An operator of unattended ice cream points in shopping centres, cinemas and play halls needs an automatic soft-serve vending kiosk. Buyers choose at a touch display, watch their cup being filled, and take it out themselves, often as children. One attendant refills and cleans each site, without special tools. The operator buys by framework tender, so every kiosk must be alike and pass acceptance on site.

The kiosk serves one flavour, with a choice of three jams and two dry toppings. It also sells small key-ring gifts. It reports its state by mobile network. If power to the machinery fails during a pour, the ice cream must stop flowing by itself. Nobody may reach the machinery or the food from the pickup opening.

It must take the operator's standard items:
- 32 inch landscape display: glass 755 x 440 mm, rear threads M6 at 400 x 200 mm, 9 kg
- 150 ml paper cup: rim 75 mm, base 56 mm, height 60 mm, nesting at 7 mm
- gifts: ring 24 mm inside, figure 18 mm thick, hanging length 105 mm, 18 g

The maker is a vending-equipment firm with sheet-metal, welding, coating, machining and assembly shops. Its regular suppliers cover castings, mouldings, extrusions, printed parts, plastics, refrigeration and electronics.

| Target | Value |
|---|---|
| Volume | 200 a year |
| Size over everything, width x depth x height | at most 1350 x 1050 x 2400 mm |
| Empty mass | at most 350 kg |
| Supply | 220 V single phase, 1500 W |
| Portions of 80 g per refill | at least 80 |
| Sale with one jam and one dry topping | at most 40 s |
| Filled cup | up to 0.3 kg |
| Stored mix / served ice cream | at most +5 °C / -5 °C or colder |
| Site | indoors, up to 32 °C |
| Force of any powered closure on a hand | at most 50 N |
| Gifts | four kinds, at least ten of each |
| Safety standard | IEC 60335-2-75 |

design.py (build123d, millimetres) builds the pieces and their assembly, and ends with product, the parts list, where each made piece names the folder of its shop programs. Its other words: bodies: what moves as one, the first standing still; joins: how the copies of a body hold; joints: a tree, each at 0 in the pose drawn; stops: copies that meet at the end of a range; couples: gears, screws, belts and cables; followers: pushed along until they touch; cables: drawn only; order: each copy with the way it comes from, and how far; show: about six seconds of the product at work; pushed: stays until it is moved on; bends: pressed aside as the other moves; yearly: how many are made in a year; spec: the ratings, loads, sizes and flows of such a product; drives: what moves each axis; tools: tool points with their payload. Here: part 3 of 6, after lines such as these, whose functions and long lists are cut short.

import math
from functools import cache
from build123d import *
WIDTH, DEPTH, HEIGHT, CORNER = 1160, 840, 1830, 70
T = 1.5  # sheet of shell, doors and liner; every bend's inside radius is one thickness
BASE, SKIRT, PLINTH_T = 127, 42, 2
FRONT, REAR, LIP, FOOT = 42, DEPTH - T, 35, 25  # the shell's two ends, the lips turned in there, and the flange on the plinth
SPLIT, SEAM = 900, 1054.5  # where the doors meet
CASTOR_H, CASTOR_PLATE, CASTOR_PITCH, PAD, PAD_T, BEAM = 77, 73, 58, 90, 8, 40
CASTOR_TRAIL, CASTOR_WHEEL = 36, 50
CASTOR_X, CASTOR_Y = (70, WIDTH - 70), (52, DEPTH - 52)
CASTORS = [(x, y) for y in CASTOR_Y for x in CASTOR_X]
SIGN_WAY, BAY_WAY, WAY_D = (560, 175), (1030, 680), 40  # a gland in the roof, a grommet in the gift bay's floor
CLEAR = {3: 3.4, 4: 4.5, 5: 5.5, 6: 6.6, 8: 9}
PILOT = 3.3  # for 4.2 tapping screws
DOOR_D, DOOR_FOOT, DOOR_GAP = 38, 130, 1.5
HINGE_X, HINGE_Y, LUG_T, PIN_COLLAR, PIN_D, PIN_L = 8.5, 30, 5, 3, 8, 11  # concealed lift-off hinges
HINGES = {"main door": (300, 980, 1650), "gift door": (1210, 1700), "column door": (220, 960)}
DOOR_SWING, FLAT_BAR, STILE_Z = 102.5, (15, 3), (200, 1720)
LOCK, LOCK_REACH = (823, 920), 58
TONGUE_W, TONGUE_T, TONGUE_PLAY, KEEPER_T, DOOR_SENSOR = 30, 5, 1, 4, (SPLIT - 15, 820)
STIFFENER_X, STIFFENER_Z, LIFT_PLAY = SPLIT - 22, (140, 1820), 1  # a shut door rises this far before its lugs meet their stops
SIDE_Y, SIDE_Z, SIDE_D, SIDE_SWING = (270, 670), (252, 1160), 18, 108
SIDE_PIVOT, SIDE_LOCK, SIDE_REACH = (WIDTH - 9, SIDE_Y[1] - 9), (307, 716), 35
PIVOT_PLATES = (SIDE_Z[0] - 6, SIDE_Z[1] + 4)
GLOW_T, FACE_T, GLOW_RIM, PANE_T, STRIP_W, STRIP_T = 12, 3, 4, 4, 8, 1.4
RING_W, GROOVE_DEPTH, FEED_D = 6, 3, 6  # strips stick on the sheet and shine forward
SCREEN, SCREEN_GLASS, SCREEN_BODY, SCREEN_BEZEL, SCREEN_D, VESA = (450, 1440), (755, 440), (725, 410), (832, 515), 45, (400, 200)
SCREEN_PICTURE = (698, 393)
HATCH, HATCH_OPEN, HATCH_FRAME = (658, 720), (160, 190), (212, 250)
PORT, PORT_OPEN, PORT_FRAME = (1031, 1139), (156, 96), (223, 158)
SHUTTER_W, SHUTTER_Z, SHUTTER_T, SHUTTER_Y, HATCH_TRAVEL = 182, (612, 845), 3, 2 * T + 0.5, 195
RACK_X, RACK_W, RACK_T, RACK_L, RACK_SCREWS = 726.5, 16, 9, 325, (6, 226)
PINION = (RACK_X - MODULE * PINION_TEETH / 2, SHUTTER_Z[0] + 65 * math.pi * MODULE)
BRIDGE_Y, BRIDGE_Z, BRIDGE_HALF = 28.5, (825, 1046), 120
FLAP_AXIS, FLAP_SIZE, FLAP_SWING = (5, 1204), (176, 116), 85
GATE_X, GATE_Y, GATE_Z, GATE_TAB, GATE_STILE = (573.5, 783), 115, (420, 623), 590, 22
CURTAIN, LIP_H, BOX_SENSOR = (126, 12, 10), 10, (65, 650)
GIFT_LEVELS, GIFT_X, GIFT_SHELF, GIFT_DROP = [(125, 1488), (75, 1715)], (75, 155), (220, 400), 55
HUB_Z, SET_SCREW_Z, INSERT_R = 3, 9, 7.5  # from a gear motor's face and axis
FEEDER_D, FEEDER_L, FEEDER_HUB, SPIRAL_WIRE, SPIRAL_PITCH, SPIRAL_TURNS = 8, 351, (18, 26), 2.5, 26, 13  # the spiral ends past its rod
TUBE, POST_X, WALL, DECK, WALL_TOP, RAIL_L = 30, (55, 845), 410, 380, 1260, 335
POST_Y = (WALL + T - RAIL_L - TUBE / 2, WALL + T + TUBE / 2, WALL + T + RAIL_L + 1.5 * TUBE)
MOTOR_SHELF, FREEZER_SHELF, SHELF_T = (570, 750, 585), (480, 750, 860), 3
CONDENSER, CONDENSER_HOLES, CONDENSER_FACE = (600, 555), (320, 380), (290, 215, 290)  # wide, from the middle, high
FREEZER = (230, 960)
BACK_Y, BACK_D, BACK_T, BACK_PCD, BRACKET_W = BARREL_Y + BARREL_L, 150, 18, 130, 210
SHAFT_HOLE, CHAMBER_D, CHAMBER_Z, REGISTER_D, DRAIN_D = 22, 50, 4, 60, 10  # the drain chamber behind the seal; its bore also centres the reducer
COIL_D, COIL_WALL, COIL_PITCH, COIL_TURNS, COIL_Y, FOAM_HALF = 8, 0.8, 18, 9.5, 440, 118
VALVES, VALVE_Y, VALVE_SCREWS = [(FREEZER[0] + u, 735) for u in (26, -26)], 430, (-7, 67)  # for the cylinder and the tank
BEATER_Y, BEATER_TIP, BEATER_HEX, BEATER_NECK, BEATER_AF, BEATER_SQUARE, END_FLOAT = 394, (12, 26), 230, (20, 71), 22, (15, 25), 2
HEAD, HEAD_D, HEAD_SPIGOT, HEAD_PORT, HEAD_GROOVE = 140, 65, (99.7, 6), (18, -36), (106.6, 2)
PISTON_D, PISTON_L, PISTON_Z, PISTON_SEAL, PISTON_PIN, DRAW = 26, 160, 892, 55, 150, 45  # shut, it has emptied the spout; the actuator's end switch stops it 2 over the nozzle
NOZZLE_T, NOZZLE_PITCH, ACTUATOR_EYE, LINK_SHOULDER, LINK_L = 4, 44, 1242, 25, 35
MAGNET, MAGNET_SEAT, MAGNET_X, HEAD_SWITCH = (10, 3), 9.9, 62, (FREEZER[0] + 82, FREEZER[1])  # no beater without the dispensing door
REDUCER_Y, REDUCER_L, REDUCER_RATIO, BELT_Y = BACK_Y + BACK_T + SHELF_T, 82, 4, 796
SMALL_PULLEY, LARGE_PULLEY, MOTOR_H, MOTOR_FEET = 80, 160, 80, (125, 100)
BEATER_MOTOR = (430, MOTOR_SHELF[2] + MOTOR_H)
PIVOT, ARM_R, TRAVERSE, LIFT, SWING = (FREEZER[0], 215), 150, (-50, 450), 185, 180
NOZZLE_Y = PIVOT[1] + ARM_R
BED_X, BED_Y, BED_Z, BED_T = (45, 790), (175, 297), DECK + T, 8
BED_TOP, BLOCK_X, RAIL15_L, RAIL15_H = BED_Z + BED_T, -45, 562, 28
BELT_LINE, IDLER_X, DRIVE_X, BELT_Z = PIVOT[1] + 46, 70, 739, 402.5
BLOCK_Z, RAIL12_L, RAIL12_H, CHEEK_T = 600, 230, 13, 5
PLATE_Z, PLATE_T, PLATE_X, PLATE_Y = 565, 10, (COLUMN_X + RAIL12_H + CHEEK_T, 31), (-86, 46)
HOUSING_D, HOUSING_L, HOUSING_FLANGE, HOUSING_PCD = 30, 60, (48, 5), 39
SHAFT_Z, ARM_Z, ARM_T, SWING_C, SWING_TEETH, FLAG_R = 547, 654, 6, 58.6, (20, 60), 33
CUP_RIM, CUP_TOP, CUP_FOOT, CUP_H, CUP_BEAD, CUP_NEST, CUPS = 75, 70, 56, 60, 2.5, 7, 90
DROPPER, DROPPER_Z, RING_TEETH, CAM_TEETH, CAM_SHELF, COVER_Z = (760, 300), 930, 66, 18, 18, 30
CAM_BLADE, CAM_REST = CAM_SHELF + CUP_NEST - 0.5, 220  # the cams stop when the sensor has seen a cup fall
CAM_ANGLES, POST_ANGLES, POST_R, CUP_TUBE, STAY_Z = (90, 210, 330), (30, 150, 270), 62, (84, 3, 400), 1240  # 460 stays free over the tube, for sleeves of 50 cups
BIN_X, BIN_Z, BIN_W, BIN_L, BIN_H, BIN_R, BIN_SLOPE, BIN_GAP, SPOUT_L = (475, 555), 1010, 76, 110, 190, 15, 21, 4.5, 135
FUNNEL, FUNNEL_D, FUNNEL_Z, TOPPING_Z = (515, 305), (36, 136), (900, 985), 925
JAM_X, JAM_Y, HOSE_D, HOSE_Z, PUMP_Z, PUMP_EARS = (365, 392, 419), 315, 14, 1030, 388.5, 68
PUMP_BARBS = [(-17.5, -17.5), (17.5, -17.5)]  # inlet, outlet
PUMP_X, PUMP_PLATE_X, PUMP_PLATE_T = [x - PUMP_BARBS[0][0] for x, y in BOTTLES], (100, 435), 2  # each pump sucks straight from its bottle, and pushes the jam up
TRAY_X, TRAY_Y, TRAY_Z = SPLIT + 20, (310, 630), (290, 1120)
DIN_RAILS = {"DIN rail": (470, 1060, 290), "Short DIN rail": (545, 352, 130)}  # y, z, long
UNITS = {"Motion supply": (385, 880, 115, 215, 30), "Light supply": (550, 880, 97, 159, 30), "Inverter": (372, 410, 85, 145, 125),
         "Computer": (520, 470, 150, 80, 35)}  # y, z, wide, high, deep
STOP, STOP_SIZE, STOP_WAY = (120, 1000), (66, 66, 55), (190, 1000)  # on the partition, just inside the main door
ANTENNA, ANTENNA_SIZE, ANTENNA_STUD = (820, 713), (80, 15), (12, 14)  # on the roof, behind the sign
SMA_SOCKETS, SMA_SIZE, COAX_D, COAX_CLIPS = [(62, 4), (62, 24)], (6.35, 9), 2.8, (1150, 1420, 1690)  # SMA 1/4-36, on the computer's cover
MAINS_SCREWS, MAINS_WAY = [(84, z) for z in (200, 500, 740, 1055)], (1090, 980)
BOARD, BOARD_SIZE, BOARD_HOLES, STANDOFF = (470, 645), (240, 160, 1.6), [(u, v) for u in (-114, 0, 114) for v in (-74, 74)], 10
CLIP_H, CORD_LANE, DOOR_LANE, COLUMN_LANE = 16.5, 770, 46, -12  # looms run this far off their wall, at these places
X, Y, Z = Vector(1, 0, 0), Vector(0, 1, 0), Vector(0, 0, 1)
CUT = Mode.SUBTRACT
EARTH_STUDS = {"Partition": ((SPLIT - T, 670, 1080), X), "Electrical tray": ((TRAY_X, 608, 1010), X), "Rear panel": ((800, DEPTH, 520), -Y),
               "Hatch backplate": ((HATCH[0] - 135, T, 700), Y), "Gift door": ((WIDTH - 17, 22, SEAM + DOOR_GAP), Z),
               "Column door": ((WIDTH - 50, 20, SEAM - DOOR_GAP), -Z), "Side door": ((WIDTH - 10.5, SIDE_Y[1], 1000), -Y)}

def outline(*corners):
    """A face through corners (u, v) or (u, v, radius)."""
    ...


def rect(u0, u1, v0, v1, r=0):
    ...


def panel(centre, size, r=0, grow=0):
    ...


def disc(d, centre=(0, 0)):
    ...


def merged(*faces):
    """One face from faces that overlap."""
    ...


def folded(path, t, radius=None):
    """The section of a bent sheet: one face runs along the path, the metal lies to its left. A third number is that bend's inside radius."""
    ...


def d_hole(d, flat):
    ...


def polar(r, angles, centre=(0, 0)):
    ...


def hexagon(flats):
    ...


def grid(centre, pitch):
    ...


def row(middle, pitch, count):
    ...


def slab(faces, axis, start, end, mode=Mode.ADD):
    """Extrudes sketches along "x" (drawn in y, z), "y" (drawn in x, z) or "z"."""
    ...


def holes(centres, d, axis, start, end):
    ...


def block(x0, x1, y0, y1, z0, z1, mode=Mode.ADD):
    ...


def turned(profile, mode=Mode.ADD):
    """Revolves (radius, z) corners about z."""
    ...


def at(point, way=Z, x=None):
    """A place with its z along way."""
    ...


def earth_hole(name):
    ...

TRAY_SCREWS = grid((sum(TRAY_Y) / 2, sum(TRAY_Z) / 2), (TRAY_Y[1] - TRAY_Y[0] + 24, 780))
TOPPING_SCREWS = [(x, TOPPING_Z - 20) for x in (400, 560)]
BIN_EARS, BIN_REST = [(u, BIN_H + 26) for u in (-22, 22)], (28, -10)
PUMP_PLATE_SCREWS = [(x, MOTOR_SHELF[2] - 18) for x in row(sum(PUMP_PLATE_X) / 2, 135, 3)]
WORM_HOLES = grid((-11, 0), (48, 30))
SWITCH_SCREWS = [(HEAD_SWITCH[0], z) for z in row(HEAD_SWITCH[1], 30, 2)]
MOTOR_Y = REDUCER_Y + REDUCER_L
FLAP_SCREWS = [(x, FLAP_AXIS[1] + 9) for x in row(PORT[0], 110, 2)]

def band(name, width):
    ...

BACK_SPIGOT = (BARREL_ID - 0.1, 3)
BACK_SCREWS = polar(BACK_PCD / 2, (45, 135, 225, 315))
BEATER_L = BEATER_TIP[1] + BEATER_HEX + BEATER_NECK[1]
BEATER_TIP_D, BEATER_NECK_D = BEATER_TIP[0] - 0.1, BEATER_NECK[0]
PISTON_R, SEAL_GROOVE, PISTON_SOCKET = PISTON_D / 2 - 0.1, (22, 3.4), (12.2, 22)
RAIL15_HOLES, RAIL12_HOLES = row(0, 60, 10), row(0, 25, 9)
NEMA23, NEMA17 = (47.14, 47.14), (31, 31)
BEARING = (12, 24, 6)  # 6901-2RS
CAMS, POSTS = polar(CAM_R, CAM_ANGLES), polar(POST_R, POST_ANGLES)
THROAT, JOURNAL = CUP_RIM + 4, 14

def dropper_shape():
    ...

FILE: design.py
@cache
def make_dropper_cover():
    with BuildPart() as cover:
        slab(dropper_shape(), "z", COVER_Z, COVER_Z + 5)
        slab(disc(CUP_TUBE[0] + 8) - disc(CUP_TUBE[0] + 0.5), "z", COVER_Z + 5, COVER_Z + 28)
        holes([(0, 0)], THROAT, "z", 0, 60)
        holes(CAMS, JOURNAL + 0.5, "z", 0, 60)
        holes(POSTS, CLEAR[4], "z", 0, 60)
    return cover.part


@cache
def make_cup_tube():
    d, wall, length = CUP_TUBE
    with BuildPart() as tube:
        slab(disc(d) - disc(d - 2 * wall), "z", 0, length)
    return tube.part


BIN_Y = (-BIN_L, -BIN_GAP - T)  # the trough; a bin is drawn about its auger, with the wall at y = 0


def bin_corners(grow):
    r, half, lean = BIN_R + grow, BIN_W / 2 - 1 + grow, math.radians(BIN_SLOPE)
    knee = half / math.tan(lean) - r / math.sin(lean)
    return [(half, BIN_H), (half, knee, 1 + grow), (0, -r / math.sin(lean), r), (-half, knee, 1 + grow), (-half, BIN_H)]


@cache
def make_bin_trough():
    with BuildPart() as trough:
        slab(folded(bin_corners(0), 1), "y", *BIN_Y)
    return trough.part


@cache
def make_bin_back():  # the auger goes in through it, and comes off the motor's shaft with the bin
    with BuildPart() as back:
        slab(merged(outline(*bin_corners(1)), disc(2 * BIN_R + 8), rect(0, 36, -18, -2, 4), rect(-32, 32, 100, BIN_EARS[0][1] + 10, 4)) - disc(2 * BIN_R - 0.5), "y", BIN_Y[1], -BIN_GAP)
        holes(BIN_EARS, CLEAR[4], "y", BIN_Y[1], 0)
    return back.part


@cache
def make_bin_front():
    with BuildPart() as front:
        slab(merged(outline(*bin_corners(1)), disc(2 * BIN_R + 8)) - disc(2 * BIN_R), "y", -BIN_L - T, -BIN_L)
    return front.part


@cache
def make_bin_spout():
    with BuildPart() as spout:
        slab(disc(2 * BIN_R + 2) - disc(2 * BIN_R), "y", -SPOUT_L, -BIN_L - T)
    return spout.part


@cache
def make_bin_lid():
    half, top, nose = BIN_W / 2 + 1.5, BIN_H + 1, -BIN_L - T - 2.5
    with BuildPart() as lid:
        slab(folded([(half, top - 10), (half, top), (-half, top), (-half, top - 10)], 1), "y", nose + 2, BIN_Y[1] - 0.5)
        slab(folded([(nose + 20, top), (nose, top), (nose, top - 10)], 1), "x", 2 - half, half - 2)
    return lid.part


def flight(hub, d, spread, length, lead):
    """A hub with one right-handed flight, spread degrees thick."""
    a, b, c, e = polar(hub / 2, (spread,))[0], polar(d / 2, (spread / 2,))[0], polar(d / 2, (-spread / 2,))[0], polar(hub / 2, (-spread,))[0]
    section = Face(Wire([Edge.make_three_point_arc(a, (-hub / 2, 0), e), Edge.make_line(e, c), Edge.make_three_point_arc(c, (d / 2, 0), b), Edge.make_line(b, a)]))
    return Solid.extrude_linear_with_rotation(section, (0, 0, 0), (0, 0, length), 360 * length / lead)


AUGER_CORE, FLIGHT_D, FLIGHT_Z, FLIGHT_LEAD, FLIGHT_TURNS = 11.5, 28.5, 20, 28, 4


@cache
def make_topping_auger():  # from the motor's face; it slides on the D shaft, and the bin holds it there by its collar
    nose, trimmed = FLIGHT_Z + FLIGHT_TURNS * FLIGHT_LEAD, FLIGHT_LEAD / 5
    with BuildPart() as auger:
        add(flight(AUGER_CORE - 0.5, FLIGHT_D, 50, nose - FLIGHT_Z, FLIGHT_LEAD).moved(Location((0, 0, FLIGHT_Z))))
        block(0, FLIGHT_D, -FLIGHT_D, 0, FLIGHT_Z, FLIGHT_Z + trimmed, CUT)  # both ends of the flight are blunt, 2 thick
        block(0, FLIGHT_D, 0, FLIGHT_D, nose - trimmed, nose, CUT)
        slab(disc(AUGER_CORE), "z", FLIGHT_Z, nose)
        slab(disc(2 * BIN_R + 1.5), "z", HUB_Z, T + BIN_GAP - 0.5)
        slab(disc(2 * BIN_R - 1), "z", HUB_Z, T + BIN_GAP + 3)
        slab(disc(16), "z", HUB_Z, FLIGHT_Z)
        slab(d_hole(8.2, 3.1), "z", 0, 15.5, CUT)
    return auger.part


FUNNEL_T, FUNNEL_R, FUNNEL_HOLE = 0.8, 2, 29
FUNNEL_SLOPE = (FUNNEL_D[1] - FUNNEL_D[0]) / 2 / (FUNNEL_Z[1] - FUNNEL_Z[0])
FUNNEL_WALL = FUNNEL_T * math.hypot(1, FUNNEL_SLOPE)


@cache
def make_funnel():  # spun, with a flat ring round its outlet
    r0, r1, h = FUNNEL_D[0] / 2, FUNNEL_D[1] / 2, FUNNEL_Z[1] - FUNNEL_Z[0]
    with BuildPart() as funnel:
        revolve(Plane.XZ * folded([(r1, h), (r0, 0), (FUNNEL_HOLE / 2, 0)], FUNNEL_T, FUNNEL_R), Axis.Z)
    return funnel.part


@cache
def make_topping_bracket():
    span = ("z", TOPPING_Z, TOPPING_Z + 2)
    with BuildPart() as bracket:
        slab(folded([(WALL, TOPPING_Z - 35), (WALL, TOPPING_Z + 2), (FUNNEL[1] - 50, TOPPING_Z + 2)], 2), "x", 345, 580)
        holes([FUNNEL], FUNNEL_D[0] + 2 * (FUNNEL_WALL + FUNNEL_SLOPE * (TOPPING_Z + 2 - FUNNEL_Z[0])), *span)
        holes([(x, JAM_Y) for x in JAM_X], 9.1, *span)
        holes(TOPPING_SCREWS, CLEAR[4], "y", WALL - 2, WALL)
    return bracket.part


JAM_NOZZLE, JAM_BORE = [(4.1, -16), (4.5, -15), (4.5, 0), (7, 0), (7, 3), (5.5, 3), (5.5, 14), (4.6, 16)], 6  # for silicone hose 10 x 14


@cache
def make_jam_nozzle():
    with BuildPart() as nozzle:
        turned([(JAM_BORE / 2, -16), *JAM_NOZZLE, (JAM_BORE / 2, 16)])
    return nozzle.part


@cache
def make_pump_plate():  # hangs from the motor's shelf
    (x0, x1), y, t = PUMP_PLATE_X, MOTOR_SHELF[0], PUMP_PLATE_T
    with BuildPart() as plate:
        slab(folded([(x1, y - 22), (x1, y), (x0, y), (x0, y - 22)], t), "z", PUMP_Z - 36, MOTOR_SHELF[2] - 7)
        holes([(x, PUMP_Z) for x in PUMP_X], 39, "y", y - t, y)
        holes([(u, PUMP_Z) for x in PUMP_X for u in row(x, PUMP_EARS, 2)], PILOT, "y", y - t, y)
        holes(PUMP_PLATE_SCREWS, CLEAR[4], "y", y - t, y)
    return plate.part


# ---------------------------------------------------------------- Electrics

TRAY_FACE = TRAY_X + T
DIN_SCREWS = [(u, z) for y, z, length in DIN_RAILS.values() for u in row(y, length - 16, 2)]
UNIT_SCREWS = [(y, z + side * (h / 2 + 7)) for y, z, w, h, d in UNITS.values() for side in (-1, 1)]
BOARD_SCREWS = [(BOARD[0] + u, BOARD[1] + v) for u, v in BOARD_HOLES]


@cache
def make_electrical_tray():
    y0, y1 = TRAY_Y
    with BuildPart() as tray:
        slab(folded([(SPLIT, y1 + 22), (SPLIT, y1), (TRAY_X, y1), (TRAY_X, y0), (SPLIT, y0), (SPLIT, y0 - 22)], T), "z", *TRAY_Z)
        holes(TRAY_SCREWS, CLEAR[4], "x", SPLIT, SPLIT + T)
        holes(DIN_SCREWS + UNIT_SCREWS, PILOT, "x", TRAY_X, TRAY_FACE)
        holes(BOARD_SCREWS, 4.2, "x", TRAY_X, TRAY_FACE)
        earth_hole("Electrical tray")
    return tray.part


@cache
def make_motion_board():
    with BuildPart() as board:
        slab(panel((0, 0), BOARD_SIZE[:2]), "z", 0, BOARD_SIZE[2])
        holes(BOARD_HOLES, 3.2, "z", 0, BOARD_SIZE[2])
    return board.part


# ---------------------------------------------------------------- Standard parts

HEADS = {3: (5.5, 2.5, 5.7, 1.65), 4: (7, 3, 7.6, 2.2), 5: (8.5, 4, 9.5, 2.75), 6: (10, 5, 10.5, 3.3), 8: (13, 6, 14, 4.4)}  # cap, key, button, its height
NUTS = {4: (7, 3.2, 5), 6: (10, 5.2, 7), 8: (13, 6.8, 9.2)}  # flats, hexagon, whole height


@cache
def cap_screw(d, length):
    with BuildPart() as screw:
        turned([(0, -length), (d / 2, -length), (d / 2, 0), (HEADS[d][0] / 2, 0), (HEADS[d][0] / 2, d), (0, d)])
        slab(hexagon(HEADS[d][1]), "z", d / 2, d, CUT)
    return screw.part


@cache
def button_screw(d, length):
    r, h = HEADS[d][2] / 2, HEADS[d][3]
    with BuildPart() as screw:
        turned([(0, -length), (d / 2, -length), (d / 2, 0), (r, 0), (r, 0.2 * h), (0.5 * r, h), (0, h)])
        slab(hexagon(0.62 * d), "z", 0.3 * h, h, CUT)
    return screw.part


@cache
def sunk_screw(length):
    with BuildPart() as screw:
        turned([(0, -length), (1.5, -length), (1.5, -1.86), (3.36, 0), (0, 0)])
        slab(hexagon(2), "z", -1.1, 0, CUT)
    return screw.part


@cache
def hex_bolt(length):
    with BuildPart() as bolt:
        slab(disc(8), "z", -length, 0)
        slab(hexagon(13), "z", 0, 5.3)
    return bolt.part


@cache
def tapping_screw(length):
    with BuildPart() as screw:
        turned([(0, -length), (0.4, -length), (2.1, 3.4 - length), (2.1, 0), (4, 0), (4, 1.8), (2.6, 3.5), (0, 3.5)])
        slab(merged(panel((0, 0), (4, 0.9)), panel((0, 0), (0.9, 4))), "z", 1.6, 3.5, CUT)
    return screw.part


@cache
def lock_nut(d):
    flats, body, height = NUTS[d]
    with BuildPart() as piece:
        slab(hexagon(flats) - disc(d), "z", 0, body)
        slab(disc(0.9 * flats) - disc(d), "z", body, height)
    return piece.part


@cache
def ring(bore, d, height):
    with BuildPart() as piece:
        slab(disc(d) - disc(bore) if bore else disc(d), "z", 0, height)
    return piece.part


@cache
def shank(d, length):
    with BuildPart() as piece:
        slab(disc(d), "z", -length, 0)
    return piece.part


@cache
def clinch_nut():
    with BuildPart() as piece:
        turned([(2, -0.9), (2.7, -0.9), (2.7, 0), (3.95, 0), (3.95, 2), (2, 2)])
    return piece.part


@cache
def heat_insert():
    with BuildPart() as piece:
        slab(disc(5) - disc(4), "z", -4, 0)
    return piece.part


@cache
def o_ring(bore, cord):
    with BuildPart() as piece:
        Torus((bore + cord) / 2, cord / 2)
    return piece.part


@cache
def grooved_pin(grip):
    with BuildPart() as pin:
        turned([(0, 2), (5, 2), (5, 0), (2.97, 0), (2.97, -grip), (2.5, -grip), (2.5, -grip - 0.75), (2.97, -grip - 0.75), (2.97, -grip - 2.5), (2.5, -grip - 3), (0, -grip - 3)])
    return pin.part


@cache
def e_clip():
    with BuildPart() as clip:
        slab(disc(11) - merged(disc(5), rect(0, 8, -2.05, 2.05)), "z", 0, 0.7)
    return clip.part


@cache
def link_pin():  # a knurled shoulder screw, which its nut clamps on the piston; both come off by hand, for washing
    with BuildPart() as pin:
        turned([(0, -LINK_L), (2, -LINK_L), (2, -LINK_SHOULDER), (2.6, -LINK_SHOULDER), (2.97, 1 - LINK_SHOULDER), (2.97, 0), (8, 0), (8, 4), (0, 4)])
    return pin.part


@cache
def knurled_nut():  # DIN 466, M4
    with BuildPart() as nut:
        turned([(2, 0), (4, 0), (4, 5.2), (8, 5.2), (8, 9.2), (2, 9.2)])
    return nut.part


@cache
def bell_seal():  # 19 high when free, so that it presses over all the beater's end float; its lip is drawn pressing on the cylinder's back
    bore, high = BEATER_NECK_D / 2 - 0.15, BACK_Y - BACK_SPIGOT[1] - BEATER_Y - BEATER_TIP[1] - BEATER_HEX + 0.3
    with BuildPart() as seal:
        turned([(bore, 0), (15, 0), (15, 5), (22, high - 2), (22, high), (19, high), (19, high - 1.5), (12.5, 7), (bore, 7)])
    return seal.part


@cache
def drain_nipple():  # M10 x 1, for 7 mm hose
    with BuildPart() as nipple:
        turned([(2.75, -8), (DRAIN_D / 2, -8), (DRAIN_D / 2, 0), (3.5, 0), (3.5, 13), (4, 13), (3.3, 18), (2.75, 18)])
        slab(hexagon(12) - disc(5.5), "z", 0, 4)
    return nipple.part


@cache
def grommet():
    r = WAY_D / 2
    with BuildPart() as piece:
        turned([(r - 3, -2), (r + 3, -2), (r + 3, 0), (r, 0), (r, T), (r + 3, T), (r + 3, T + 2), (r - 3, T + 2)])
    return piece.part


@cache
def push_in_grommet(hole, t):
    r = hole / 2
    with BuildPart() as piece:
        turned([(r - 2, -2), (r + 3, -2), (r + 3, 0), (r, 0), (r, t), (r + 0.7, t), (r - 0.5, t + 2), (r - 2, t + 2)])
    return piece.part


@cache
def cable_clip():  # the loom runs along y
    with BuildPart() as clip:
        slab(panel((0, 0), (25, 25), 2), "z", 0, 2)
        slab(rect(-12.5, 12.5, 0, CLIP_H + 12.5, 0.9) - panel((0, CLIP_H), (21, 21), 2), "y", -5, 5)
    return clip.part


@cache
def gland():
    with BuildPart() as piece:
        slab(hexagon(24), "z", 0, 6)
        turned([(0, -9), (10, -9), (10, 6), (11.5, 6), (11.5, 26, 5), (0, 26)])
        holes([(0, 0)], 11, "z", -9, 26)
    return piece.part


@cache
def small_gland():
    with BuildPart() as piece:
        slab(hexagon(15), "z", 0, 3.5)
        turned([(0, -8), (6, -8), (6, 5.5), (8.35, 5.5), (8.35, 22, 4), (0, 22)])
        holes([(0, 0)], 4.4, "z", -8, 22)
    return piece.part


@cache
def thumb_screw():
    with BuildPart() as screw:
        turned([(0, -8), (2, -8), (2, 0), (4, 0), (4, 6), (0, 6)])
        slab(outline(*[polar(8 if k % 2 else 7.6, (7.5 * k,))[0] for k in range(48)]), "z", 6, 9.5)
    return screw.part


@cache
def mains_plug():
    with BuildPart() as plug:
        turned([(0, 0), (18.5, 0), (18.5, 20, 3), (11, 44, 10), (7, 62), (0, 62)])
        slab([disc(4.8, (u, 0)) for u in (-9.5, 9.5)], "z", -19, 0)
    return plug.part


@cache
def thin_nut(d, flats, height):
    with BuildPart() as piece:
        slab(hexagon(flats) - disc(d), "z", 0, height)
    return piece.part


@cache
def hand_nut():
    with BuildPart() as knob:
        slab(disc(18), "z", 0, 12)
        slab(outline(*[(*polar(27 if k % 2 else 11, (45 * k,))[0], 5) for k in range(8)]), "z", 12, 25)
        holes([(0, 0)], 8, "z", 0, 25)
    return knob.part


@cache
def buffer():
    with BuildPart() as piece:
        turned([(0, -7), (2, -7), (2, 0), (8, 0), (8, 20, 2), (0, 20)])
    return piece.part


@cache
def strip(length):
    with BuildPart() as piece:
        block(-length / 2, length / 2, -STRIP_W / 2, STRIP_W / 2, 0, STRIP_T)
    return piece.part


@cache
def light_ring(name):
    with BuildPart() as piece:
        slab(band(name, RING_W), "y", -STRIP_T, 0)
    return piece.part


@cache
def edge_seal():  # the shut door's rim presses each of its seals in by a quarter
    with BuildPart() as seal:
        slab(folded([(SPLIT - LIP + 8, HEIGHT), (0, HEIGHT), (0, DOOR_FOOT + 2)], 6, CORNER - 6), "y", FRONT - 5.5, FRONT)
    return seal.part


@cache
def safety_lip():  # a soft foot for the shutter
    (x0, x1), z, back = row(HATCH[0], SHUTTER_W - 14, 2), SHUTTER_Z[0], SHUTTER_Y + SHUTTER_T
    with BuildPart() as lip:
        slab(outline((SHUTTER_Y, z), (SHUTTER_Y, z - LIP_H, 1.4), (back, z - LIP_H, 1.4), (back, z)), "x", x0, x1)
        block(GATE_TAB + 1, RACK_X - 3, back, back + 1.2, z - 4, z + 8)
    return lip.part


@cache
def pad(w, h, t):
    with BuildPart() as piece:
        slab(panel((0, 0), (w, h)), "z", 0, t)
    return piece.part


@cache
def label_holder():
    with BuildPart() as holder:
        slab(panel((0, 0), (56, 28), 2), "z", 0, 5)
        slab([panel((u, 0), (22, 20), 1) for u in (-13, 13)], "z", 3.5, 5, CUT)
    return holder.part


# ---------------------------------------------------------------- Bought units

@cache
def castor_plate():
    with BuildPart() as plate:
        slab(panel((0, 0), (CASTOR_PLATE, CASTOR_PLATE), 7), "z", CASTOR_H - 5, CASTOR_H)
        slab(disc(30), "z", CASTOR_H - 12, CASTOR_H - 5)
        holes(grid((0, 0), (CASTOR_PITCH, CASTOR_PITCH)), CLEAR[8], "z", 0, CASTOR_H)
    return plate.part


@cache
def castor_body():
    top, axle = CASTOR_H - 12, (CASTOR_TRAIL, CASTOR_WHEEL / 2)
    with BuildPart() as body:
        slab(disc(62, (-2, 0)), "z", 14, top)
        fillet(body.edges().filter_by(GeomType.CIRCLE), 4)
        slab(outline((-5, 20), (CASTOR_TRAIL + 16, 6, 12), (CASTOR_TRAIL + 8, 52, 10), (20, top), (-5, top)), "y", -21, 21)
        slab(disc(56), "z", top, top + 6.5)
        holes([(0, 0)], 30.1, "z", top, top + 7)
        slab(disc(CASTOR_WHEEL + 5, axle), "y", -13, 13, CUT)
        block(CASTOR_TRAIL, 70, -13, 13, 0, 56, CUT)
        slab(disc(8, axle), "y", -22.5, 22.5)
        block(-50, -2, -40, 40, 36, 54, CUT)  # the levelling wheel in its window, and the foot that it lowers
        slab(outline(*[polar(29 if k % 2 else 27, (7.5 * k,), (-2, 0))[0] for k in range(48)]) & rect(-50, -2, -40, 40), "z", 36, 54)
        slab(disc(42, (-10, 0)), "z", 5, 14)
    return body.part


@cache
def castor_wheel():
    with BuildPart() as wheel:
        turned([(4.05, -12.5), (CASTOR_WHEEL / 2, -12.5, 3), (CASTOR_WHEEL / 2, 12.5, 3), (4.05, 12.5)])
    return wheel.part


@cache
def screen_case():
    with BuildPart() as case:
        slab(panel((0, 0), SCREEN_GLASS, 8), "y", -GLOW_T - FACE_T, 0)
        slab(panel((0, 0), SCREEN_BODY, 3), "y", 0, SCREEN_D)
        slab(panel((0, 0), SCREEN_PICTURE, grow=1.2), "y", -20, 1 - GLOW_T - FACE_T, CUT)
        holes(grid((0, 0), VESA), 6, "y", SCREEN_D - 12, SCREEN_D)
    return case.part


def lock_barrel(length):
    """The threaded barrel of a lock, whose z points into the cabinet from the door's face."""
    slab((disc(19) & panel((0, 0), (16, 30))), "z", 0, length)
    holes([(0, 0)], 12.1, "z", -20, length)


def lock_spindle(start, seat):
    slab(disc(12), "z", start, seat)
    slab(panel((0, 0), (8, 8)), "z", seat, seat + TONGUE_T - 0.2)
    holes([(0, 0)], 4, "z", seat - 7, seat + TONGUE_T)


MAIN_SEAT, SIDE_SEAT = FRONT + T + KEEPER_T + TONGUE_PLAY, SIDE_D + 2 + TONGUE_PLAY


@cache
def main_lock_body():
    with BuildPart() as body:
        slab(panel((0, 6), (34, 104), 4), "z", -8, 0)
        chamfer(body.faces().sort_by(Axis.Z)[0].edges(), 2)
        lock_barrel(MAIN_SEAT - 4)
    return body.part


@cache
def main_lock_handle():
    with BuildPart() as handle:
        slab(outline((-40, -8.2), (52, -8.2), (52, -14, 2), (20, -21, 10), (-20, -21, 10), (-40, -15, 2)), "x", -12, 12)
        slab(disc(18), "z", -23, -10)
        slab(disc(13) - disc(8), "z", -23, -19, CUT)  # tubular keyway
        lock_spindle(-9, MAIN_SEAT)
    return handle.part


@cache
def side_lock_body():
    with BuildPart() as body:
        turned([(0, 0), (11.5, 0), (11.5, -1.5), (9.5, -4), (0, -4)])
        lock_barrel(SIDE_SEAT - 2)
    return body.part


@cache
def side_lock_plug():
    with BuildPart() as plug:
        lock_spindle(-4.5, SIDE_SEAT)
        block(-1, 1, -4, 4, -16, -4)
    return plug.part


@cache
def side_lock_keys():
    with BuildPart() as keys:  # one in the lock, its twin on the ring
        slab(rect(-12, 12, -42, -16, 6), "x", -2.5, 2.5)
        slab(disc(30, (21, -34)) - disc(26.5, (21, -34)), "x", -1, 1)
        slab(merged(rect(33, 59, -46, -22, 6), rect(55, 84, -38, -30, 2)), "x", -2, 2)
    return keys.part


@cache
def flap_leaf(moving):
    """A leaf of the stop hinge, about its pin on x."""
    with BuildPart() as leaf:
        if moving:
            block(-70, 70, 2 * T - FLAP_AXIS[0], 3 * T - FLAP_AXIS[0], -17, -3.6)
            block(-25, 25, 2 * T - FLAP_AXIS[0], 3 * T - FLAP_AXIS[0], -4, -2)
            slab(disc(6) - disc(3.1), "x", -25, 25)
        else:
            block(-70, 70, T - FLAP_AXIS[0], 2 * T - FLAP_AXIS[0], 3.6, 15)
            for x0, x1 in ((-70, -25.2), (25.2, 70)):
                block(x0, x1, T - FLAP_AXIS[0], 2 * T - FLAP_AXIS[0], 0, 4)
                slab(disc(6), "x", x0, x1)
            slab(disc(3), "x", -30, 30)
            holes([(x - PORT[0], z - FLAP_AXIS[1]) for x, z in FLAP_SCREWS], CLEAR[4], "y", -5, 0)
    return leaf.part


@cache
def worm_motor():  # 58 x 40 gearbox; its face on z = 0, the motor toward -x
    with BuildPart() as motor:
        slab(rect(-40, 18, -20, 20, 3), "z", -33, 0)
        slab(disc(31.5, (0, -16.5)), "x", -92, -40)
        slab(disc(12, (0, -16.5)), "x", -95, -92)
        slab(disc(13), "z", 0, 1)
        holes([(0, 0)], 8.1, "z", -30, 1)
        holes(WORM_HOLES, 4, "z", -6, 0)
    return motor.part


@cache
def d_shaft(d, back, out, flat, length):
    with BuildPart() as shaft:
        slab(disc(d), "z", -back, out)
        block(flat, d, -d, d, out - length, out, CUT)
    return shaft.part

@cache
def stepper(side, length, pilot, shaft):
    with BuildPart() as motor:
        slab(panel((0, 0), (side, side), 5), "z", -length, 0)
        slab(panel((0, 0), (side + 2, side + 2)) - panel((0, 0), (side - 1, side - 1), 8), "z", 9 - length, -8, CUT)
        slab(disc(pilot), "z", 0, 1.6)
        block(-8, 8, -side / 2 - 3.5, 0, 1 - length, 8 - length)  # the plug
        holes([(0, 0)], shaft + 0.1, "z", 4 - length, 2)
        if side > 50:
            holes(grid((0, 0), NEMA23), 5.1, "z", -5, 0)
            slab([panel((1.1 * u, 1.1 * v), (14.4, 14.4), 4) for u, v in grid((0, 0), NEMA23)], "z", -length, -5, CUT)
        else:
            holes(grid((0, 0), NEMA17), 3, "z", -4.5, 0)
    return motor.part


@cache
def lead_screw():
    with BuildPart() as screw:
        slab(disc(8), "z", -44, 300)
    return screw.part


@cache
def lead_nut():
    with BuildPart() as piece:
        turned([(4, -5), (5.1, -5), (5.1, -3.5), (11, -3.5), (11, 0), (5.1, 0), (5.1, 10), (4, 10)])
        holes(polar(8, (45, 135, 225, 315)), 3.5, "z", -4, 0)
    return piece.part


def rail_section(w, h, play):
    w, n = w / 2 + play, w / 2 - h / 8 + play
    side = [(w, -play), (w, 0.45 * h), (n, 0.58 * h), (n, 0.68 * h), (w, 0.8 * h), (w, h + play)]
    return outline(*side, *[(-u, v) for u, v in side[::-1]])


@cache
def profile_rail(size):
    w, h, length, spots, d, head, sink = {15: (15, 15, RAIL15_L, RAIL15_HOLES, 4.5, 7.5, 5.3), 12: (12, 8, RAIL12_L, RAIL12_HOLES, 3.5, 6, 4.5)}[size]
    with BuildPart() as rail:
        slab(rail_section(w, h, 0), "x", -length / 2, length / 2)
        with Locations(*[(x, 0, h) for x in spots]):
            CounterBoreHole(d / 2, head / 2, sink)
    return rail.part


@cache
def rail_block(size):
    w, h, top, gap, wide, steel, length, pitch, d, deep = {15: (15, 15, RAIL15_H, 4.3, 34, 39.4, 61.4, 26, 4, 5), 12: (12, 8, RAIL12_H, 3, 27, 32.4, 45.4, 20, 3, 3.5)}[size]
    with BuildPart() as carriage:
        block(-steel / 2, steel / 2, -wide / 2, wide / 2, gap, top)
        block(-length / 2, length / 2, 0.5 - wide / 2, wide / 2 - 0.5, gap, top - 0.6)
        slab(rail_section(w, h, 0.1), "x", -length, length, CUT)
        holes(grid((0, 0), (pitch, pitch)), d, "z", top - deep, top)
    return carriage.part


PULLEY_SIZES = {2: (7, 1, 7, 0.25, 0.75), 3: (7.5, 1.2, 10.3, 0.38, 1.2)}  # by pitch: hub, flange, face, pitch line over the tips, groove


@cache
def timing_pulley(pitch, teeth, bore, hub):
    """Its hub stands on z = 0; without a hub it is an idler."""
    long, flange, face, over, groove = PULLEY_SIZES[pitch]
    r, z = pitch * teeth / math.tau - over, long if hub else 0
    with BuildPart() as pulley:
        slab(outline(*[polar(r - deep, (360 * (k + u) / teeth,))[0] for k in range(teeth) for u, deep in ((0, 0), (0.35, 0), (0.47, groove), (0.88, groove))]), "z", z, z + face + 2 * flange)
        for low in (z, z + flange + face):
            slab(disc(2 * r + 4.3), "z", low, low + flange)
        if hub:
            slab(disc(hub), "z", 0, long)
            holes([(0, long / 2)], 4, "x", 0, hub)
        holes([(0, 0)], bore, "z", 0, 30)
    return pulley.part


def belt_band(r1, r2, centres):
    a = math.asin((r1 - r2) / centres)
    top1, top2 = (r1 * math.sin(a), r1 * math.cos(a)), (centres + r2 * math.sin(a), r2 * math.cos(a))
    low1, low2 = (top1[0], -top1[1]), (top2[0], -top2[1])
    return Face(Wire([Edge.make_line(low1, low2), Edge.make_three_point_arc(low2, (centres + r2, 0), top2), Edge.make_line(top2, top1), Edge.make_three_point_arc(top1, (-r1, 0), low1)]))


@cache
def belt(r1, r2, centres, w, t):
    """Round wheels of radius r1 at the origin and r2 on x."""
    with BuildPart() as band:
        slab(belt_band(r1 + t, r2 + t, centres) - belt_band(r1, r2, centres), "z", -w / 2, w / 2)
    return band.part


@cache
def v_pulley(d):  # section A, bore 19 with a 6 mm keyway, about its groove
    r = d / 2 + 3.3
    with BuildPart() as pulley:
        turned([(9.5, -18), (20, -18), (20, -5), (r - 16, -5), (r - 16, -10), (r, -10), (r, -6.6), (r - 8, -4.6), (r - 8, 4.6), (r, 6.6), (r, 10), (r - 16, 10), (r - 16, 5), (20, 5), (20, 15), (9.5, 15)])
        block(0, 12.3, -3, 3, -20, 20, CUT)
        if d > 100:
            holes(polar(48, range(30, 360, 60)), 32, "z", -10, 10)
    return pulley.part


@cache
def keyed_shaft(back):  # IEC 80: 19 x 40 with its key and an M6 centre hole, from the shoulder
    with BuildPart() as shaft:
        slab(disc(25), "z", -back, 7)
        slab(disc(19), "z", 7, 39.5)
        block(0, 12, -3, 3, 9, 37)
        holes([(0, 0)], 6, "z", 23, 40)
    return shaft.part


@cache
def beater_motor():  # IEC 80 B3, its shoulder at z = 0 and its feet toward +y
    with BuildPart() as motor:
        slab(outline(*[polar(r, (15 * (k + u),))[0] for k in range(24) for u, r in ((0, 78), (0.3, 78), (0.35, 66), (0.95, 66))]), "z", -170, -25)
        turned([(0, 0), (35, 0), (68, -14), (68, -170), (77, -170), (77, -237, 18), (0, -237)])
        block(-49, 49, -124, -60, -130, -32)
        for side in (-1, 1):
            block(*sorted((side * 42, side * 77)), MOTOR_H - 10, MOTOR_H, -165, -35)
            block(*sorted((side * 40, side * 51)), 45, MOTOR_H - 5, -165, -35)
        holes(grid((0, -100), MOTOR_FEET), 18, "y", 0, MOTOR_H - 10)
        holes(grid((0, -100), MOTOR_FEET), 10, "y", 0, MOTOR_H)
        holes([(0, 0)], 25.1, "z", -200, 0)
    return motor.part


@cache
def reducer_case():
    with BuildPart() as case:
        turned([(11, 0), (11, -3), (CHAMBER_D / 2 - 0.015, -3), (CHAMBER_D / 2 - 0.015, 0), (BACK_D / 2, 0), (BACK_D / 2, 10), (50, 10), (50, REDUCER_L - 8), (42, REDUCER_L), (12.55, REDUCER_L), (12.55, 45), (20.05, 45), (20.05, 0)])
        holes(BACK_SCREWS, CLEAR[8], "z", 0, 10)
    return case.part


@cache
def reducer_output():
    deep = BEATER_Y + BEATER_L - REDUCER_Y
    with BuildPart() as socket:
        slab(disc(40), "z", 0.1, 44.9)
        holes([(0, 0)], BEATER_NECK[0] + 0.2, "z", 0, deep - BEATER_SQUARE[1] + 1)
        slab(panel((0, 0), (BEATER_SQUARE[0] + 0.1, BEATER_SQUARE[0] + 0.1)), "z", 0, deep, CUT)
    return socket.part


@cache
def actuator_case():  # from its upper eye
    with BuildPart() as case:
        slab(merged(disc(20), rect(-10, 10, -14, 0)), "y", -6, 6)
        slab(rect(-15, 46, -15, 15, 12), "z", -42, -12)
        slab(disc(22), "z", -138, -42)
        slab(disc(28, (29, 0)), "z", -108, -42)
        holes([(0, 0)], 8.2, "y", -6, 6)
        holes([(0, 0)], 12.1, "z", -138, -50)
    return case.part


@cache
def actuator_rod():  # from its lower eye
    with BuildPart() as rod:
        slab(disc(12), "z", -10, ACTUATOR_EYE - 50 - DRAW - PISTON_Z - PISTON_PIN)
        holes([(0, 0)], 6.1, "x", -10, 10)
    return rod.part


@cache
def condensing_frame():  # the fan blows through the condenser toward +y
    w, back, h = CONDENSER_FACE
    with BuildPart() as unit:
        block(-175, 175, -220, back, 0, 4)
        block(-w / 2, w / 2, 120, back, 4, h)
        slab([rect(u - 2, u + 2, 207, 216) for u in row(0, 12, 23)], "z", 14, 280, CUT)
        holes([(0, 155)], 238, "y", 120, 160)
        slab(disc(40, (0, 155)), "y", 148, 160)
        slab(merged(panel((0, 155), (260, 3)), panel((0, 155), (3, 260))), "y", 117, 120)  # the fan's wire guard
        slab([(disc(d, (0, 155)) - disc(d - 4, (0, 155))).faces()[0] for d in range(22, 240, 20)], "y", 115, 118)
        holes(grid((0, 0), CONDENSER_HOLES), 8.5, "z", 0, 4)
    return unit.part


@cache
def condensing_fan():
    with BuildPart() as fan:
        slab(disc(70), "z", 0, 24)
        for angle in range(0, 360, 72):
            add(Solid.extrude(outline((25, -10), (108, -34, 14), (108, 34, 14), (25, 10)), Z * 2).rotate(Axis.X, 15).moved(Location((0, 0, 11), angle)))
    return fan.part


@cache
def compressor():
    with BuildPart() as pot:
        slab(panel((0, -100), (220, 170), 84), "z", 20, 215)
        fillet(pot.faces().sort_by(Axis.Z)[-1].edges(), 55)
        slab([disc(26, c) for c in grid((0, -100), (150, 80))], "z", 4, 21)
        block(100, 140, -135, -65, 60, 130)  # relay box
        slab(disc(9.5, (-100, 140)), "x", -140, -100)  # suction tube
    return pot.part


@cache
def condensing_pipes():
    with BuildPart() as pipes:
        slab(disc(6.4, (-110, 40)), "y", 0, 120)
        slab(disc(20, (-110, 40)), "y", 25, 90)  # drier
    return pipes.part


@cache
def solenoid_valve():  # its foot lies on y = 0, and it flows along z
    out = VALVE_Y - WALL - T
    with BuildPart() as valve:
        slab(rect(-10, 10, VALVE_SCREWS[0] - 10, VALVE_SCREWS[1] + 10, 4), "y", 0, 4)
        block(-10, 10, 4, out + 10, 0, 22)
        slab(disc(8, (0, out)), "z", -30, 40)
        slab(panel((0, 11), (30, 36), 4), "y", out + 10, out + 48)  # coil
        holes([(0, v) for v in VALVE_SCREWS], 4, "y", 0, 4)
        holes([(0, out)], 6.1, "z", 32, 40)
    return valve.part


@cache
def expansion_valve():
    with BuildPart() as valve:
        turned([(0, -8), (3, -8), (3, 3), (9, 3), (9, 21), (4, 21), (4, 30), (0, 30)])
        slab(disc(12, (0, 12)), "y", 0, 20)
        slab(disc(34, (0, 12)), "y", 20, 28)
    return valve.part


@cache
def pressure_regulator():  # its socket slides over the tube's end
    with BuildPart() as regulator:
        turned([(0, 0), (COIL_D / 2 + 0.05, 0), (COIL_D / 2 + 0.05, -8), (5, -8), (5, 25), (13, 25), (13, 55), (5, 55), (5, 80), (0, 80)])
        slab(disc(26, (0, 40)), "x", 0, 70)
    return regulator.part


@cache
def reed_switch():
    with BuildPart() as switch:
        slab(panel((0, 0), (14, 42), 2), "z", 0, 3)
        slab(panel((0, 0), (14, 19), 1), "z", 0, 12)
        holes([(0, z - HEAD_SWITCH[1]) for x, z in SWITCH_SCREWS], CLEAR[4], "z", 0, 3)
    return switch.part


@cache
def pump_case():  # its head stands toward +z
    with BuildPart() as case:
        slab(panel((0, 0), (PUMP_EARS + 14, 20), 9), "z", 0, 3)
        slab(disc(56), "z", 0, 26)
        slab(disc(37), "z", -68, 0)
        slab([disc(10.5, c) for c in PUMP_BARBS], "z", 20, 40)
        holes([(0, 0)], 42, "z", 6, 26)
        holes([(0, 0)], 6.1, "z", -20, 6)
        holes([(u, 0) for u in row(0, PUMP_EARS, 2)], CLEAR[4], "z", 0, 3)
    return case.part


@cache
def pump_rotor():
    with BuildPart() as rotor:
        slab(disc(6), "z", -20, 24)
        slab(disc(30), "z", 21, 24)
        slab([disc(13, c) for c in polar(13.5, (90, 210, 330))], "z", 7, 22)
    return rotor.part


@cache
def jam_bottle():
    with BuildPart() as bottle:
        turned([(0, 0), (55, 0, 8), (55, 160, 15), (24, 182), (24, 200), (HOSE_D / 2 + 0.2, 200), (HOSE_D / 2 + 0.2, 197), (22, 197), (22, 181), (53.5, 159, 14), (53.5, 1.5, 7), (0, 1.5)])
    return bottle.part


def cup_outside(z=0):
    return [(CUP_FOOT / 2, z + CUP_BEAD - CUP_H), (CUP_TOP / 2, z), (CUP_RIM / 2, z), (CUP_RIM / 2, z + CUP_BEAD)]


@cache
def paper_cups(count):  # from under the lowest rim
    rims = [p for k in range(1, count) for p in ((CUP_TOP / 2, (k - 1) * CUP_NEST + CUP_BEAD), (CUP_TOP / 2, k * CUP_NEST), *cup_outside(k * CUP_NEST)[2:])]
    top = (count - 1) * CUP_NEST + CUP_BEAD
    with BuildPart() as cups:
        turned([(0, CUP_BEAD - CUP_H), *cup_outside(), *rims, (CUP_TOP / 2 - 0.8, top), (CUP_FOOT / 2 - 0.8, top - CUP_H + 2), (0, top - CUP_H + 2)])
    return cups.part


@cache
def key_ring():  # from the top of the rod that it hangs on
    with BuildPart() as gift:
        slab(disc(28, (0, -12)) - disc(24, (0, -12)), "y", -0.8, 0.8)
        block(-2, 2, -1, 1, -42, -25)
        slab(disc(28, (0, -54)), "y", -9, 9)
        slab(rect(-12, 12, -104, -64, 7), "y", -7, 7)
        slab(outline((0, -34), (6, -32), (30, -98, 4), (18, -102, 4)), "y", -1, 1)
    return gift.part


def eared_case(w, h, d):
    slab(panel((0, 0), (w, h), 3), "z", 0, d)
    slab(panel((0, 0), (24, h + 28), 4), "z", 0, 1.5)
    holes([(0, v) for v in row(0, h + 14, 2)], CLEAR[4], "z", 0, 1.5)


@cache
def boxed_unit(name):
    """A supply, inverter or computer: its case with two ears, cooling slots and terminals."""
    y, z, w, h, d = UNITS[name]
    with BuildPart() as unit:
        eared_case(w, h, d)
        slab([panel((u, 8), (3, h / 2)) for u in row(0, 8, int(w / 11))], "z", d - 2, d, CUT)
        block(4 - w / 2, w / 2 - 4, -h / 2, 14 - h / 2, d - 12, d, CUT)
        slab([disc(6, (u, 7 - h / 2)) for u in row(0, 9.5, 7)], "z", d - 12, d - 9)
    return unit.part


@cache
def computer():  # with one antenna socket for 4G and one for Wi-Fi
    cover = UNITS["Computer"][4]
    with BuildPart() as unit:
        add(boxed_unit("Computer"))
        slab([disc(SMA_SIZE[0], socket) for socket in SMA_SOCKETS], "z", cover, cover + SMA_SIZE[1])
    return unit.part


@cache
def puck_antenna():  # its gasket seals on the roof, and both leads leave through the hollow stud
    (d, high), (stud, long) = ANTENNA_SIZE, ANTENNA_STUD
    with BuildPart() as antenna:
        turned([(0, -long), (stud / 2, -long), (stud / 2, 0), (d / 2, 0), (d / 2 - 2, high, 6), (0, high)])
        holes([(0, 0)], 8, "z", -long, 0)
    return antenna.part


@cache
def stop_station():
    with BuildPart() as station:
        eared_case(*STOP_SIZE)
    return station.part


@cache
def door_switch():  # from behind the lip that it is screwed through; its plunger is drawn pressed in
    with BuildPart() as switch:
        slab(panel((0, 0), (22, 30), 2), "z", -45, 0)
        slab(disc(12), "z", 0, 9)
        slab(disc(6), "z", 9, FRONT - TUBE)
    return switch.part


@cache
def curtain_bar():
    with BuildPart() as bar:
        slab(panel((0, 0), CURTAIN[:2], 1), "z", 0, CURTAIN[2])
        holes([(u, 0) for u in row(0, CURTAIN[0] - 26, 2)], 3, "z", 0, 6)
    return bar.part


@cache
def stop_button():
    with BuildPart() as button:
        turned([(0, 0), (12, 0), (12, 14), (20, 14), (20, 26, 6), (0, 26)])
    return button.part


@cache
def din_rail(name):  # EN 60715, 35 x 7.5
    length = DIN_RAILS[name][2]
    with BuildPart() as rail:
        slab(folded([(-17.5, 6.5), (-13.5, 6.5), (-13.5, 0), (13.5, 0), (13.5, 6.5), (17.5, 6.5)], 1, 0.5), "x", -length / 2, length / 2)
        holes([(u, 0) for u in row(0, length - 16, 2)], CLEAR[4], "z", 0, 1)
    return rail.part


@cache
def din_device(w, depth):
    with BuildPart() as device:
        side = [(17.5, 7.5), (17.5, 6.5), (16.8, 6.5), (16.8, 5.8), (18.5, 3), (42, 3), (42, depth - 18), (22.5, depth - 18), (22.5, depth)]
        slab(outline(*side, *[(-u, v) for u, v in side[::-1]]), "x", -w / 2, w / 2)
        holes([(u, v) for u in row(0, 18, int(w / 18)) for v in (-32, 32)], 7, "z", depth - 24, depth)
    return device.part


# ---------------------------------------------------------------- Where each copy stands, body by body

HERE = Location()
SIDE = Location((WIDTH, 0, 0), 90)
CARRIER = Location((*PIVOT, 0))
DROP = Location((*DROPPER, DROPPER_Z))


def on_x(points, x, way):
    return [at((x, y, z), X * way) for y, z in points]


def on_y(points, y, way):
    return [at((x, y, z), Y * way) for x, z in points]


def on_z(points, z, way=1):
    return [at((x, y, z), Z * way) for x, y in points]


def within(place, spots):
    return [place * spot for spot in spots]


def on_axis(y):
    return at((FREEZER[0], y, FREEZER[1]), Y)


def strips(spots, length, y=0):
    """Light strips on a sheet's front face; they shine forward."""
    return [at((u, y, v), -Y, X.rotate(Axis.Y, -angle)) for u, v, long, angle in spots if long == length]


def hinged(door, rise, flipped=0):
    """The places on a front door's hinge line; plates on the right are turned over."""
    if door == "main door":
        return [at((HINGE_X, HINGE_Y, z + rise)) for z in HINGES[door]]
    return [at((WIDTH - HINGE_X, HINGE_Y, z + rise + flipped), -Z, -X) if flipped else at((WIDTH - HINGE_X, HINGE_Y, z + rise)) for z in HINGES[door]]


def lugs(door):
    return hinged(door, LUG_T + PIN_COLLAR, LUG_T)


def worm_screws(motors, wall):
    return [motor * Pos(u, v, wall) for motor in motors for u, v in WORM_HOLES]


def set_screw(hub, z, radius):
    return hub * at((radius, 0, z), X)


def earthed(*names):
    return {piece: [at(*EARTH_STUDS[name]) * Pos(0, 0, z) for name in names] for piece, z in (("Earth stud", 0), ("Earth lug", T), ("Earth nut", T + 1))}


def gripped(motor):
    return {"Hub insert": [set_screw(motor, SET_SCREW_Z, INSERT_R)], "Hub set screw": [set_screw(motor, SET_SCREW_Z, 9)]}


MAIN_LOCK_AT, SIDE_LOCK_AT = at((LOCK[0], 0, LOCK[1]), Y), at((WIDTH, *SIDE_LOCK), -X)
FLAP_AT = Location((PORT[0], *FLAP_AXIS))
HATCH_MOTOR = at((PINION[0], BRIDGE_Y, PINION[1]), -Y)
CAM_MOTOR = DROP * Pos(*CAMS[0], -3)
AUGER_MOTORS = [at((x, WALL + T, BIN_Z), -Y, Z) for x in BIN_X]
FEEDER_MOTORS = [at((SPLIT + x, y + GIFT_SHELF[1], z - GIFT_DROP), -Y, Z) for y, z in GIFT_LEVELS for x in GIFT_X]
FEEDER_ROD, FEEDER_COIL = 15.5, 31  # from the motor's face
PUMPS = on_y([(x, PUMP_Z) for x in PUMP_X], MOTOR_SHELF[0] - PUMP_PLATE_T, -1)
BINS = [Location((x, WALL, BIN_Z)) for x in BIN_X]
MOTOR_AT = at((BEATER_MOTOR[0], MOTOR_Y, BEATER_MOTOR[1]), Y)
BELT_RUN = Vector(BEATER_MOTOR[0] - FREEZER[0], 0, BEATER_MOTOR[1] - FREEZER[1])
PISTON_PLACE, OUTLET = Location((FREEZER[0], NOZZLE_Y, PISTON_Z)), Location((FREEZER[0], NOZZLE_Y, FREEZER[1] - HEAD / 2))
COOLER = Location((*CONDENSER, BASE))
DRIVE_AT, DRIVE_PULLEY = Location((DRIVE_X, BELT_LINE, BED_Z)), Location((DRIVE_X, BELT_LINE, BELT_Z - 13.85))
SWING_MOTOR = CARRIER * at((0, -SWING_C, PLATE_Z + PLATE_T), -Z)
SMALL_WHEEL, LARGE_WHEEL = within(CARRIER, on_z([(0, -SWING_C), (0, 0)], PLATE_Z - 1, -1))
BEARINGS = [CARRIER * Pos(0, 0, z) for z in (PLATE_Z, PLATE_Z + HOUSING_L - BEARING[2])]
SIDE_PINS = [at((*SIDE_PIVOT, PIVOT_PLATES[0]), -Z), at((*SIDE_PIVOT, PIVOT_PLATES[1] + 3))]
SIDE_GRIP = 8.5
LINK_PIN = PISTON_PLACE * at((PISTON_R, 0, PISTON_PIN), X, Z)
DIN_DEVICES = {"Leakage breaker": ("DIN rail", [370]), "Contactor": ("DIN rail", [420, 466]), "Light fuse": ("DIN rail", [496, 592]), "Terminal block": ("DIN rail", [545]),
               "Buffer module": ("Short DIN rail", [530]), "Closing relay": ("Short DIN rail", [580])}
GIFT_AT = FEEDER_COIL + SPIRAL_PITCH * (SPIRAL_TURNS - 0.5)  # the next gift hangs in the spiral's last turn
GIFTS = [motor * Pos(FEEDER_D / 2, 0, GIFT_AT) for motor in FEEDER_MOTORS]
DIRECT = {"cup release": {"Separator cam": [DROP * Location((*CAMS[0], 0), CAM_ANGLES[0] + CAM_REST)], "Gear motor shaft": [CAM_MOTOR]},
          "hatch pinion": {"Hatch pinion": [HATCH_MOTOR], "Gear motor shaft": [HATCH_MOTOR], **gripped(HATCH_MOTOR)},
          **{f"auger {k}": {"Topping auger": [motor], "Gear motor shaft": [motor]} for k, motor in enumerate(AUGER_MOTORS, 1)},
          **{f"feeder {k}": {"Feeder motor shaft": [motor], "Feeder hub": [motor * Pos(0, 0, HUB_Z)], "Feeder rod": [motor * Pos(0, 0, FEEDER_ROD)], "Feeder spiral": [motor * Pos(0, 0, FEEDER_COIL)],
                             "Hub set screw": [set_screw(motor, SET_SCREW_Z, 9)]} for k, motor in enumerate(FEEDER_MOTORS, 1)},
          **{f"pump {k}": {"Pump rotor": [pump]} for k, pump in enumerate(PUMPS, 1)}}

LAYOUT = {
    "frame": {
        **{name: [HERE] for name in ("Plinth", "Left wall", "Right wall", "Roof", "Partition", "Rear panel", "Gift chute", "Motor shelf", "Freezer shelf", "Liner", "Side keeper", "Main keeper", "Bay back", "Mains guard", "Sign stand",
                                     "Sign back", "Sign left light", "Sign cone light", "Sign right light", "Front flange", "Tank trough", "Tank lid", "Freezer bracket", "Belt guard", "Guard cover", "Foam jacket",
                                     "Traverse bed", "Belt cover", "Chain trough", "Idler plate", "Topping bracket", "Pump plate", "Electrical tray", "Edge seal")},
        "Base beam": on_x([(y, BASE - PLINTH_T - BEAM / 2) for y in (*CASTOR_Y, POST_Y[1])], 5, 1),
        "Castor pad": on_z(CASTORS, CASTOR_H),
        "Castor plate": on_z(CASTORS, 0),
        "Castor bolt": on_z([p for c in CASTORS for p in grid(c, (CASTOR_PITCH, CASTOR_PITCH))], CASTOR_H - 5, -1),
        "Header": [Pos(0, y, 0) for y in (FRONT, REAR - T)],
        "Deck leg": on_z([(x, POST_Y[0]) for x in POST_X], BASE),
        "Wall post": on_z([(x, POST_Y[1]) for x in POST_X], BASE),
        "Rear post": on_z([(x, POST_Y[2]) for x in POST_X], BASE),
        "Side rail": [at((x, y + TUBE / 2, z - TUBE / 2), Y) for y, z in ((POST_Y[0], DECK), (POST_Y[1], MOTOR_SHELF[2]), (POST_Y[1], FREEZER_SHELF[2])) for x in POST_X],
        "Bearer": on_x([(y, DECK - TUBE / 2) for y in (POST_Y[0], PIVOT[1])], POST_X[0] + TUBE / 2, 1),
        "Hinge stile": on_z([(x, FRONT - FLAT_BAR[1] / 2) for x in row(WIDTH / 2, WIDTH - 2 * LIP + FLAT_BAR[0], 2)], STILE_Z[0]),
        "Side jamb": [Location((WIDTH - T - FLAT_BAR[1] / 2, SIDE_PIVOT[1] + 30 - FLAT_BAR[0] / 2, PIVOT_PLATES[0] + 3), 90)],
        "Hinge bracket": [p for door in HINGES for p in hinged(door, 0, LUG_T)],
        "Hinge pin": [p for door in HINGES for p in hinged(door, LUG_T)],
        "Lift stop": [p for door in HINGES for p in hinged(door, 2 * LUG_T + PIN_COLLAR + LIFT_PLAY, LUG_T)],
        "Latch seal": on_y([(SPLIT - LIP + 4, (HEIGHT + DOOR_FOOT - 4) / 2)], FRONT, -1), "Sill seal": on_z([((SPLIT - LIP + 6) / 2, DOOR_D - 6)], BASE),
        "Mains guard screw": on_x(MAINS_SCREWS, SPLIT - T, -1),
        "Pivot plate": [at((*SIDE_PIVOT, z)) for z in PIVOT_PLATES],
        "Pivot washer": [at((*SIDE_PIVOT, z)) for z in (SIDE_Z[0] - 3, SIDE_Z[1])],
        "Pivot pin": SIDE_PINS,
        "Pivot clip": [pin * Pos(0, 0, -SIDE_GRIP - 0.7) for pin in SIDE_PINS],
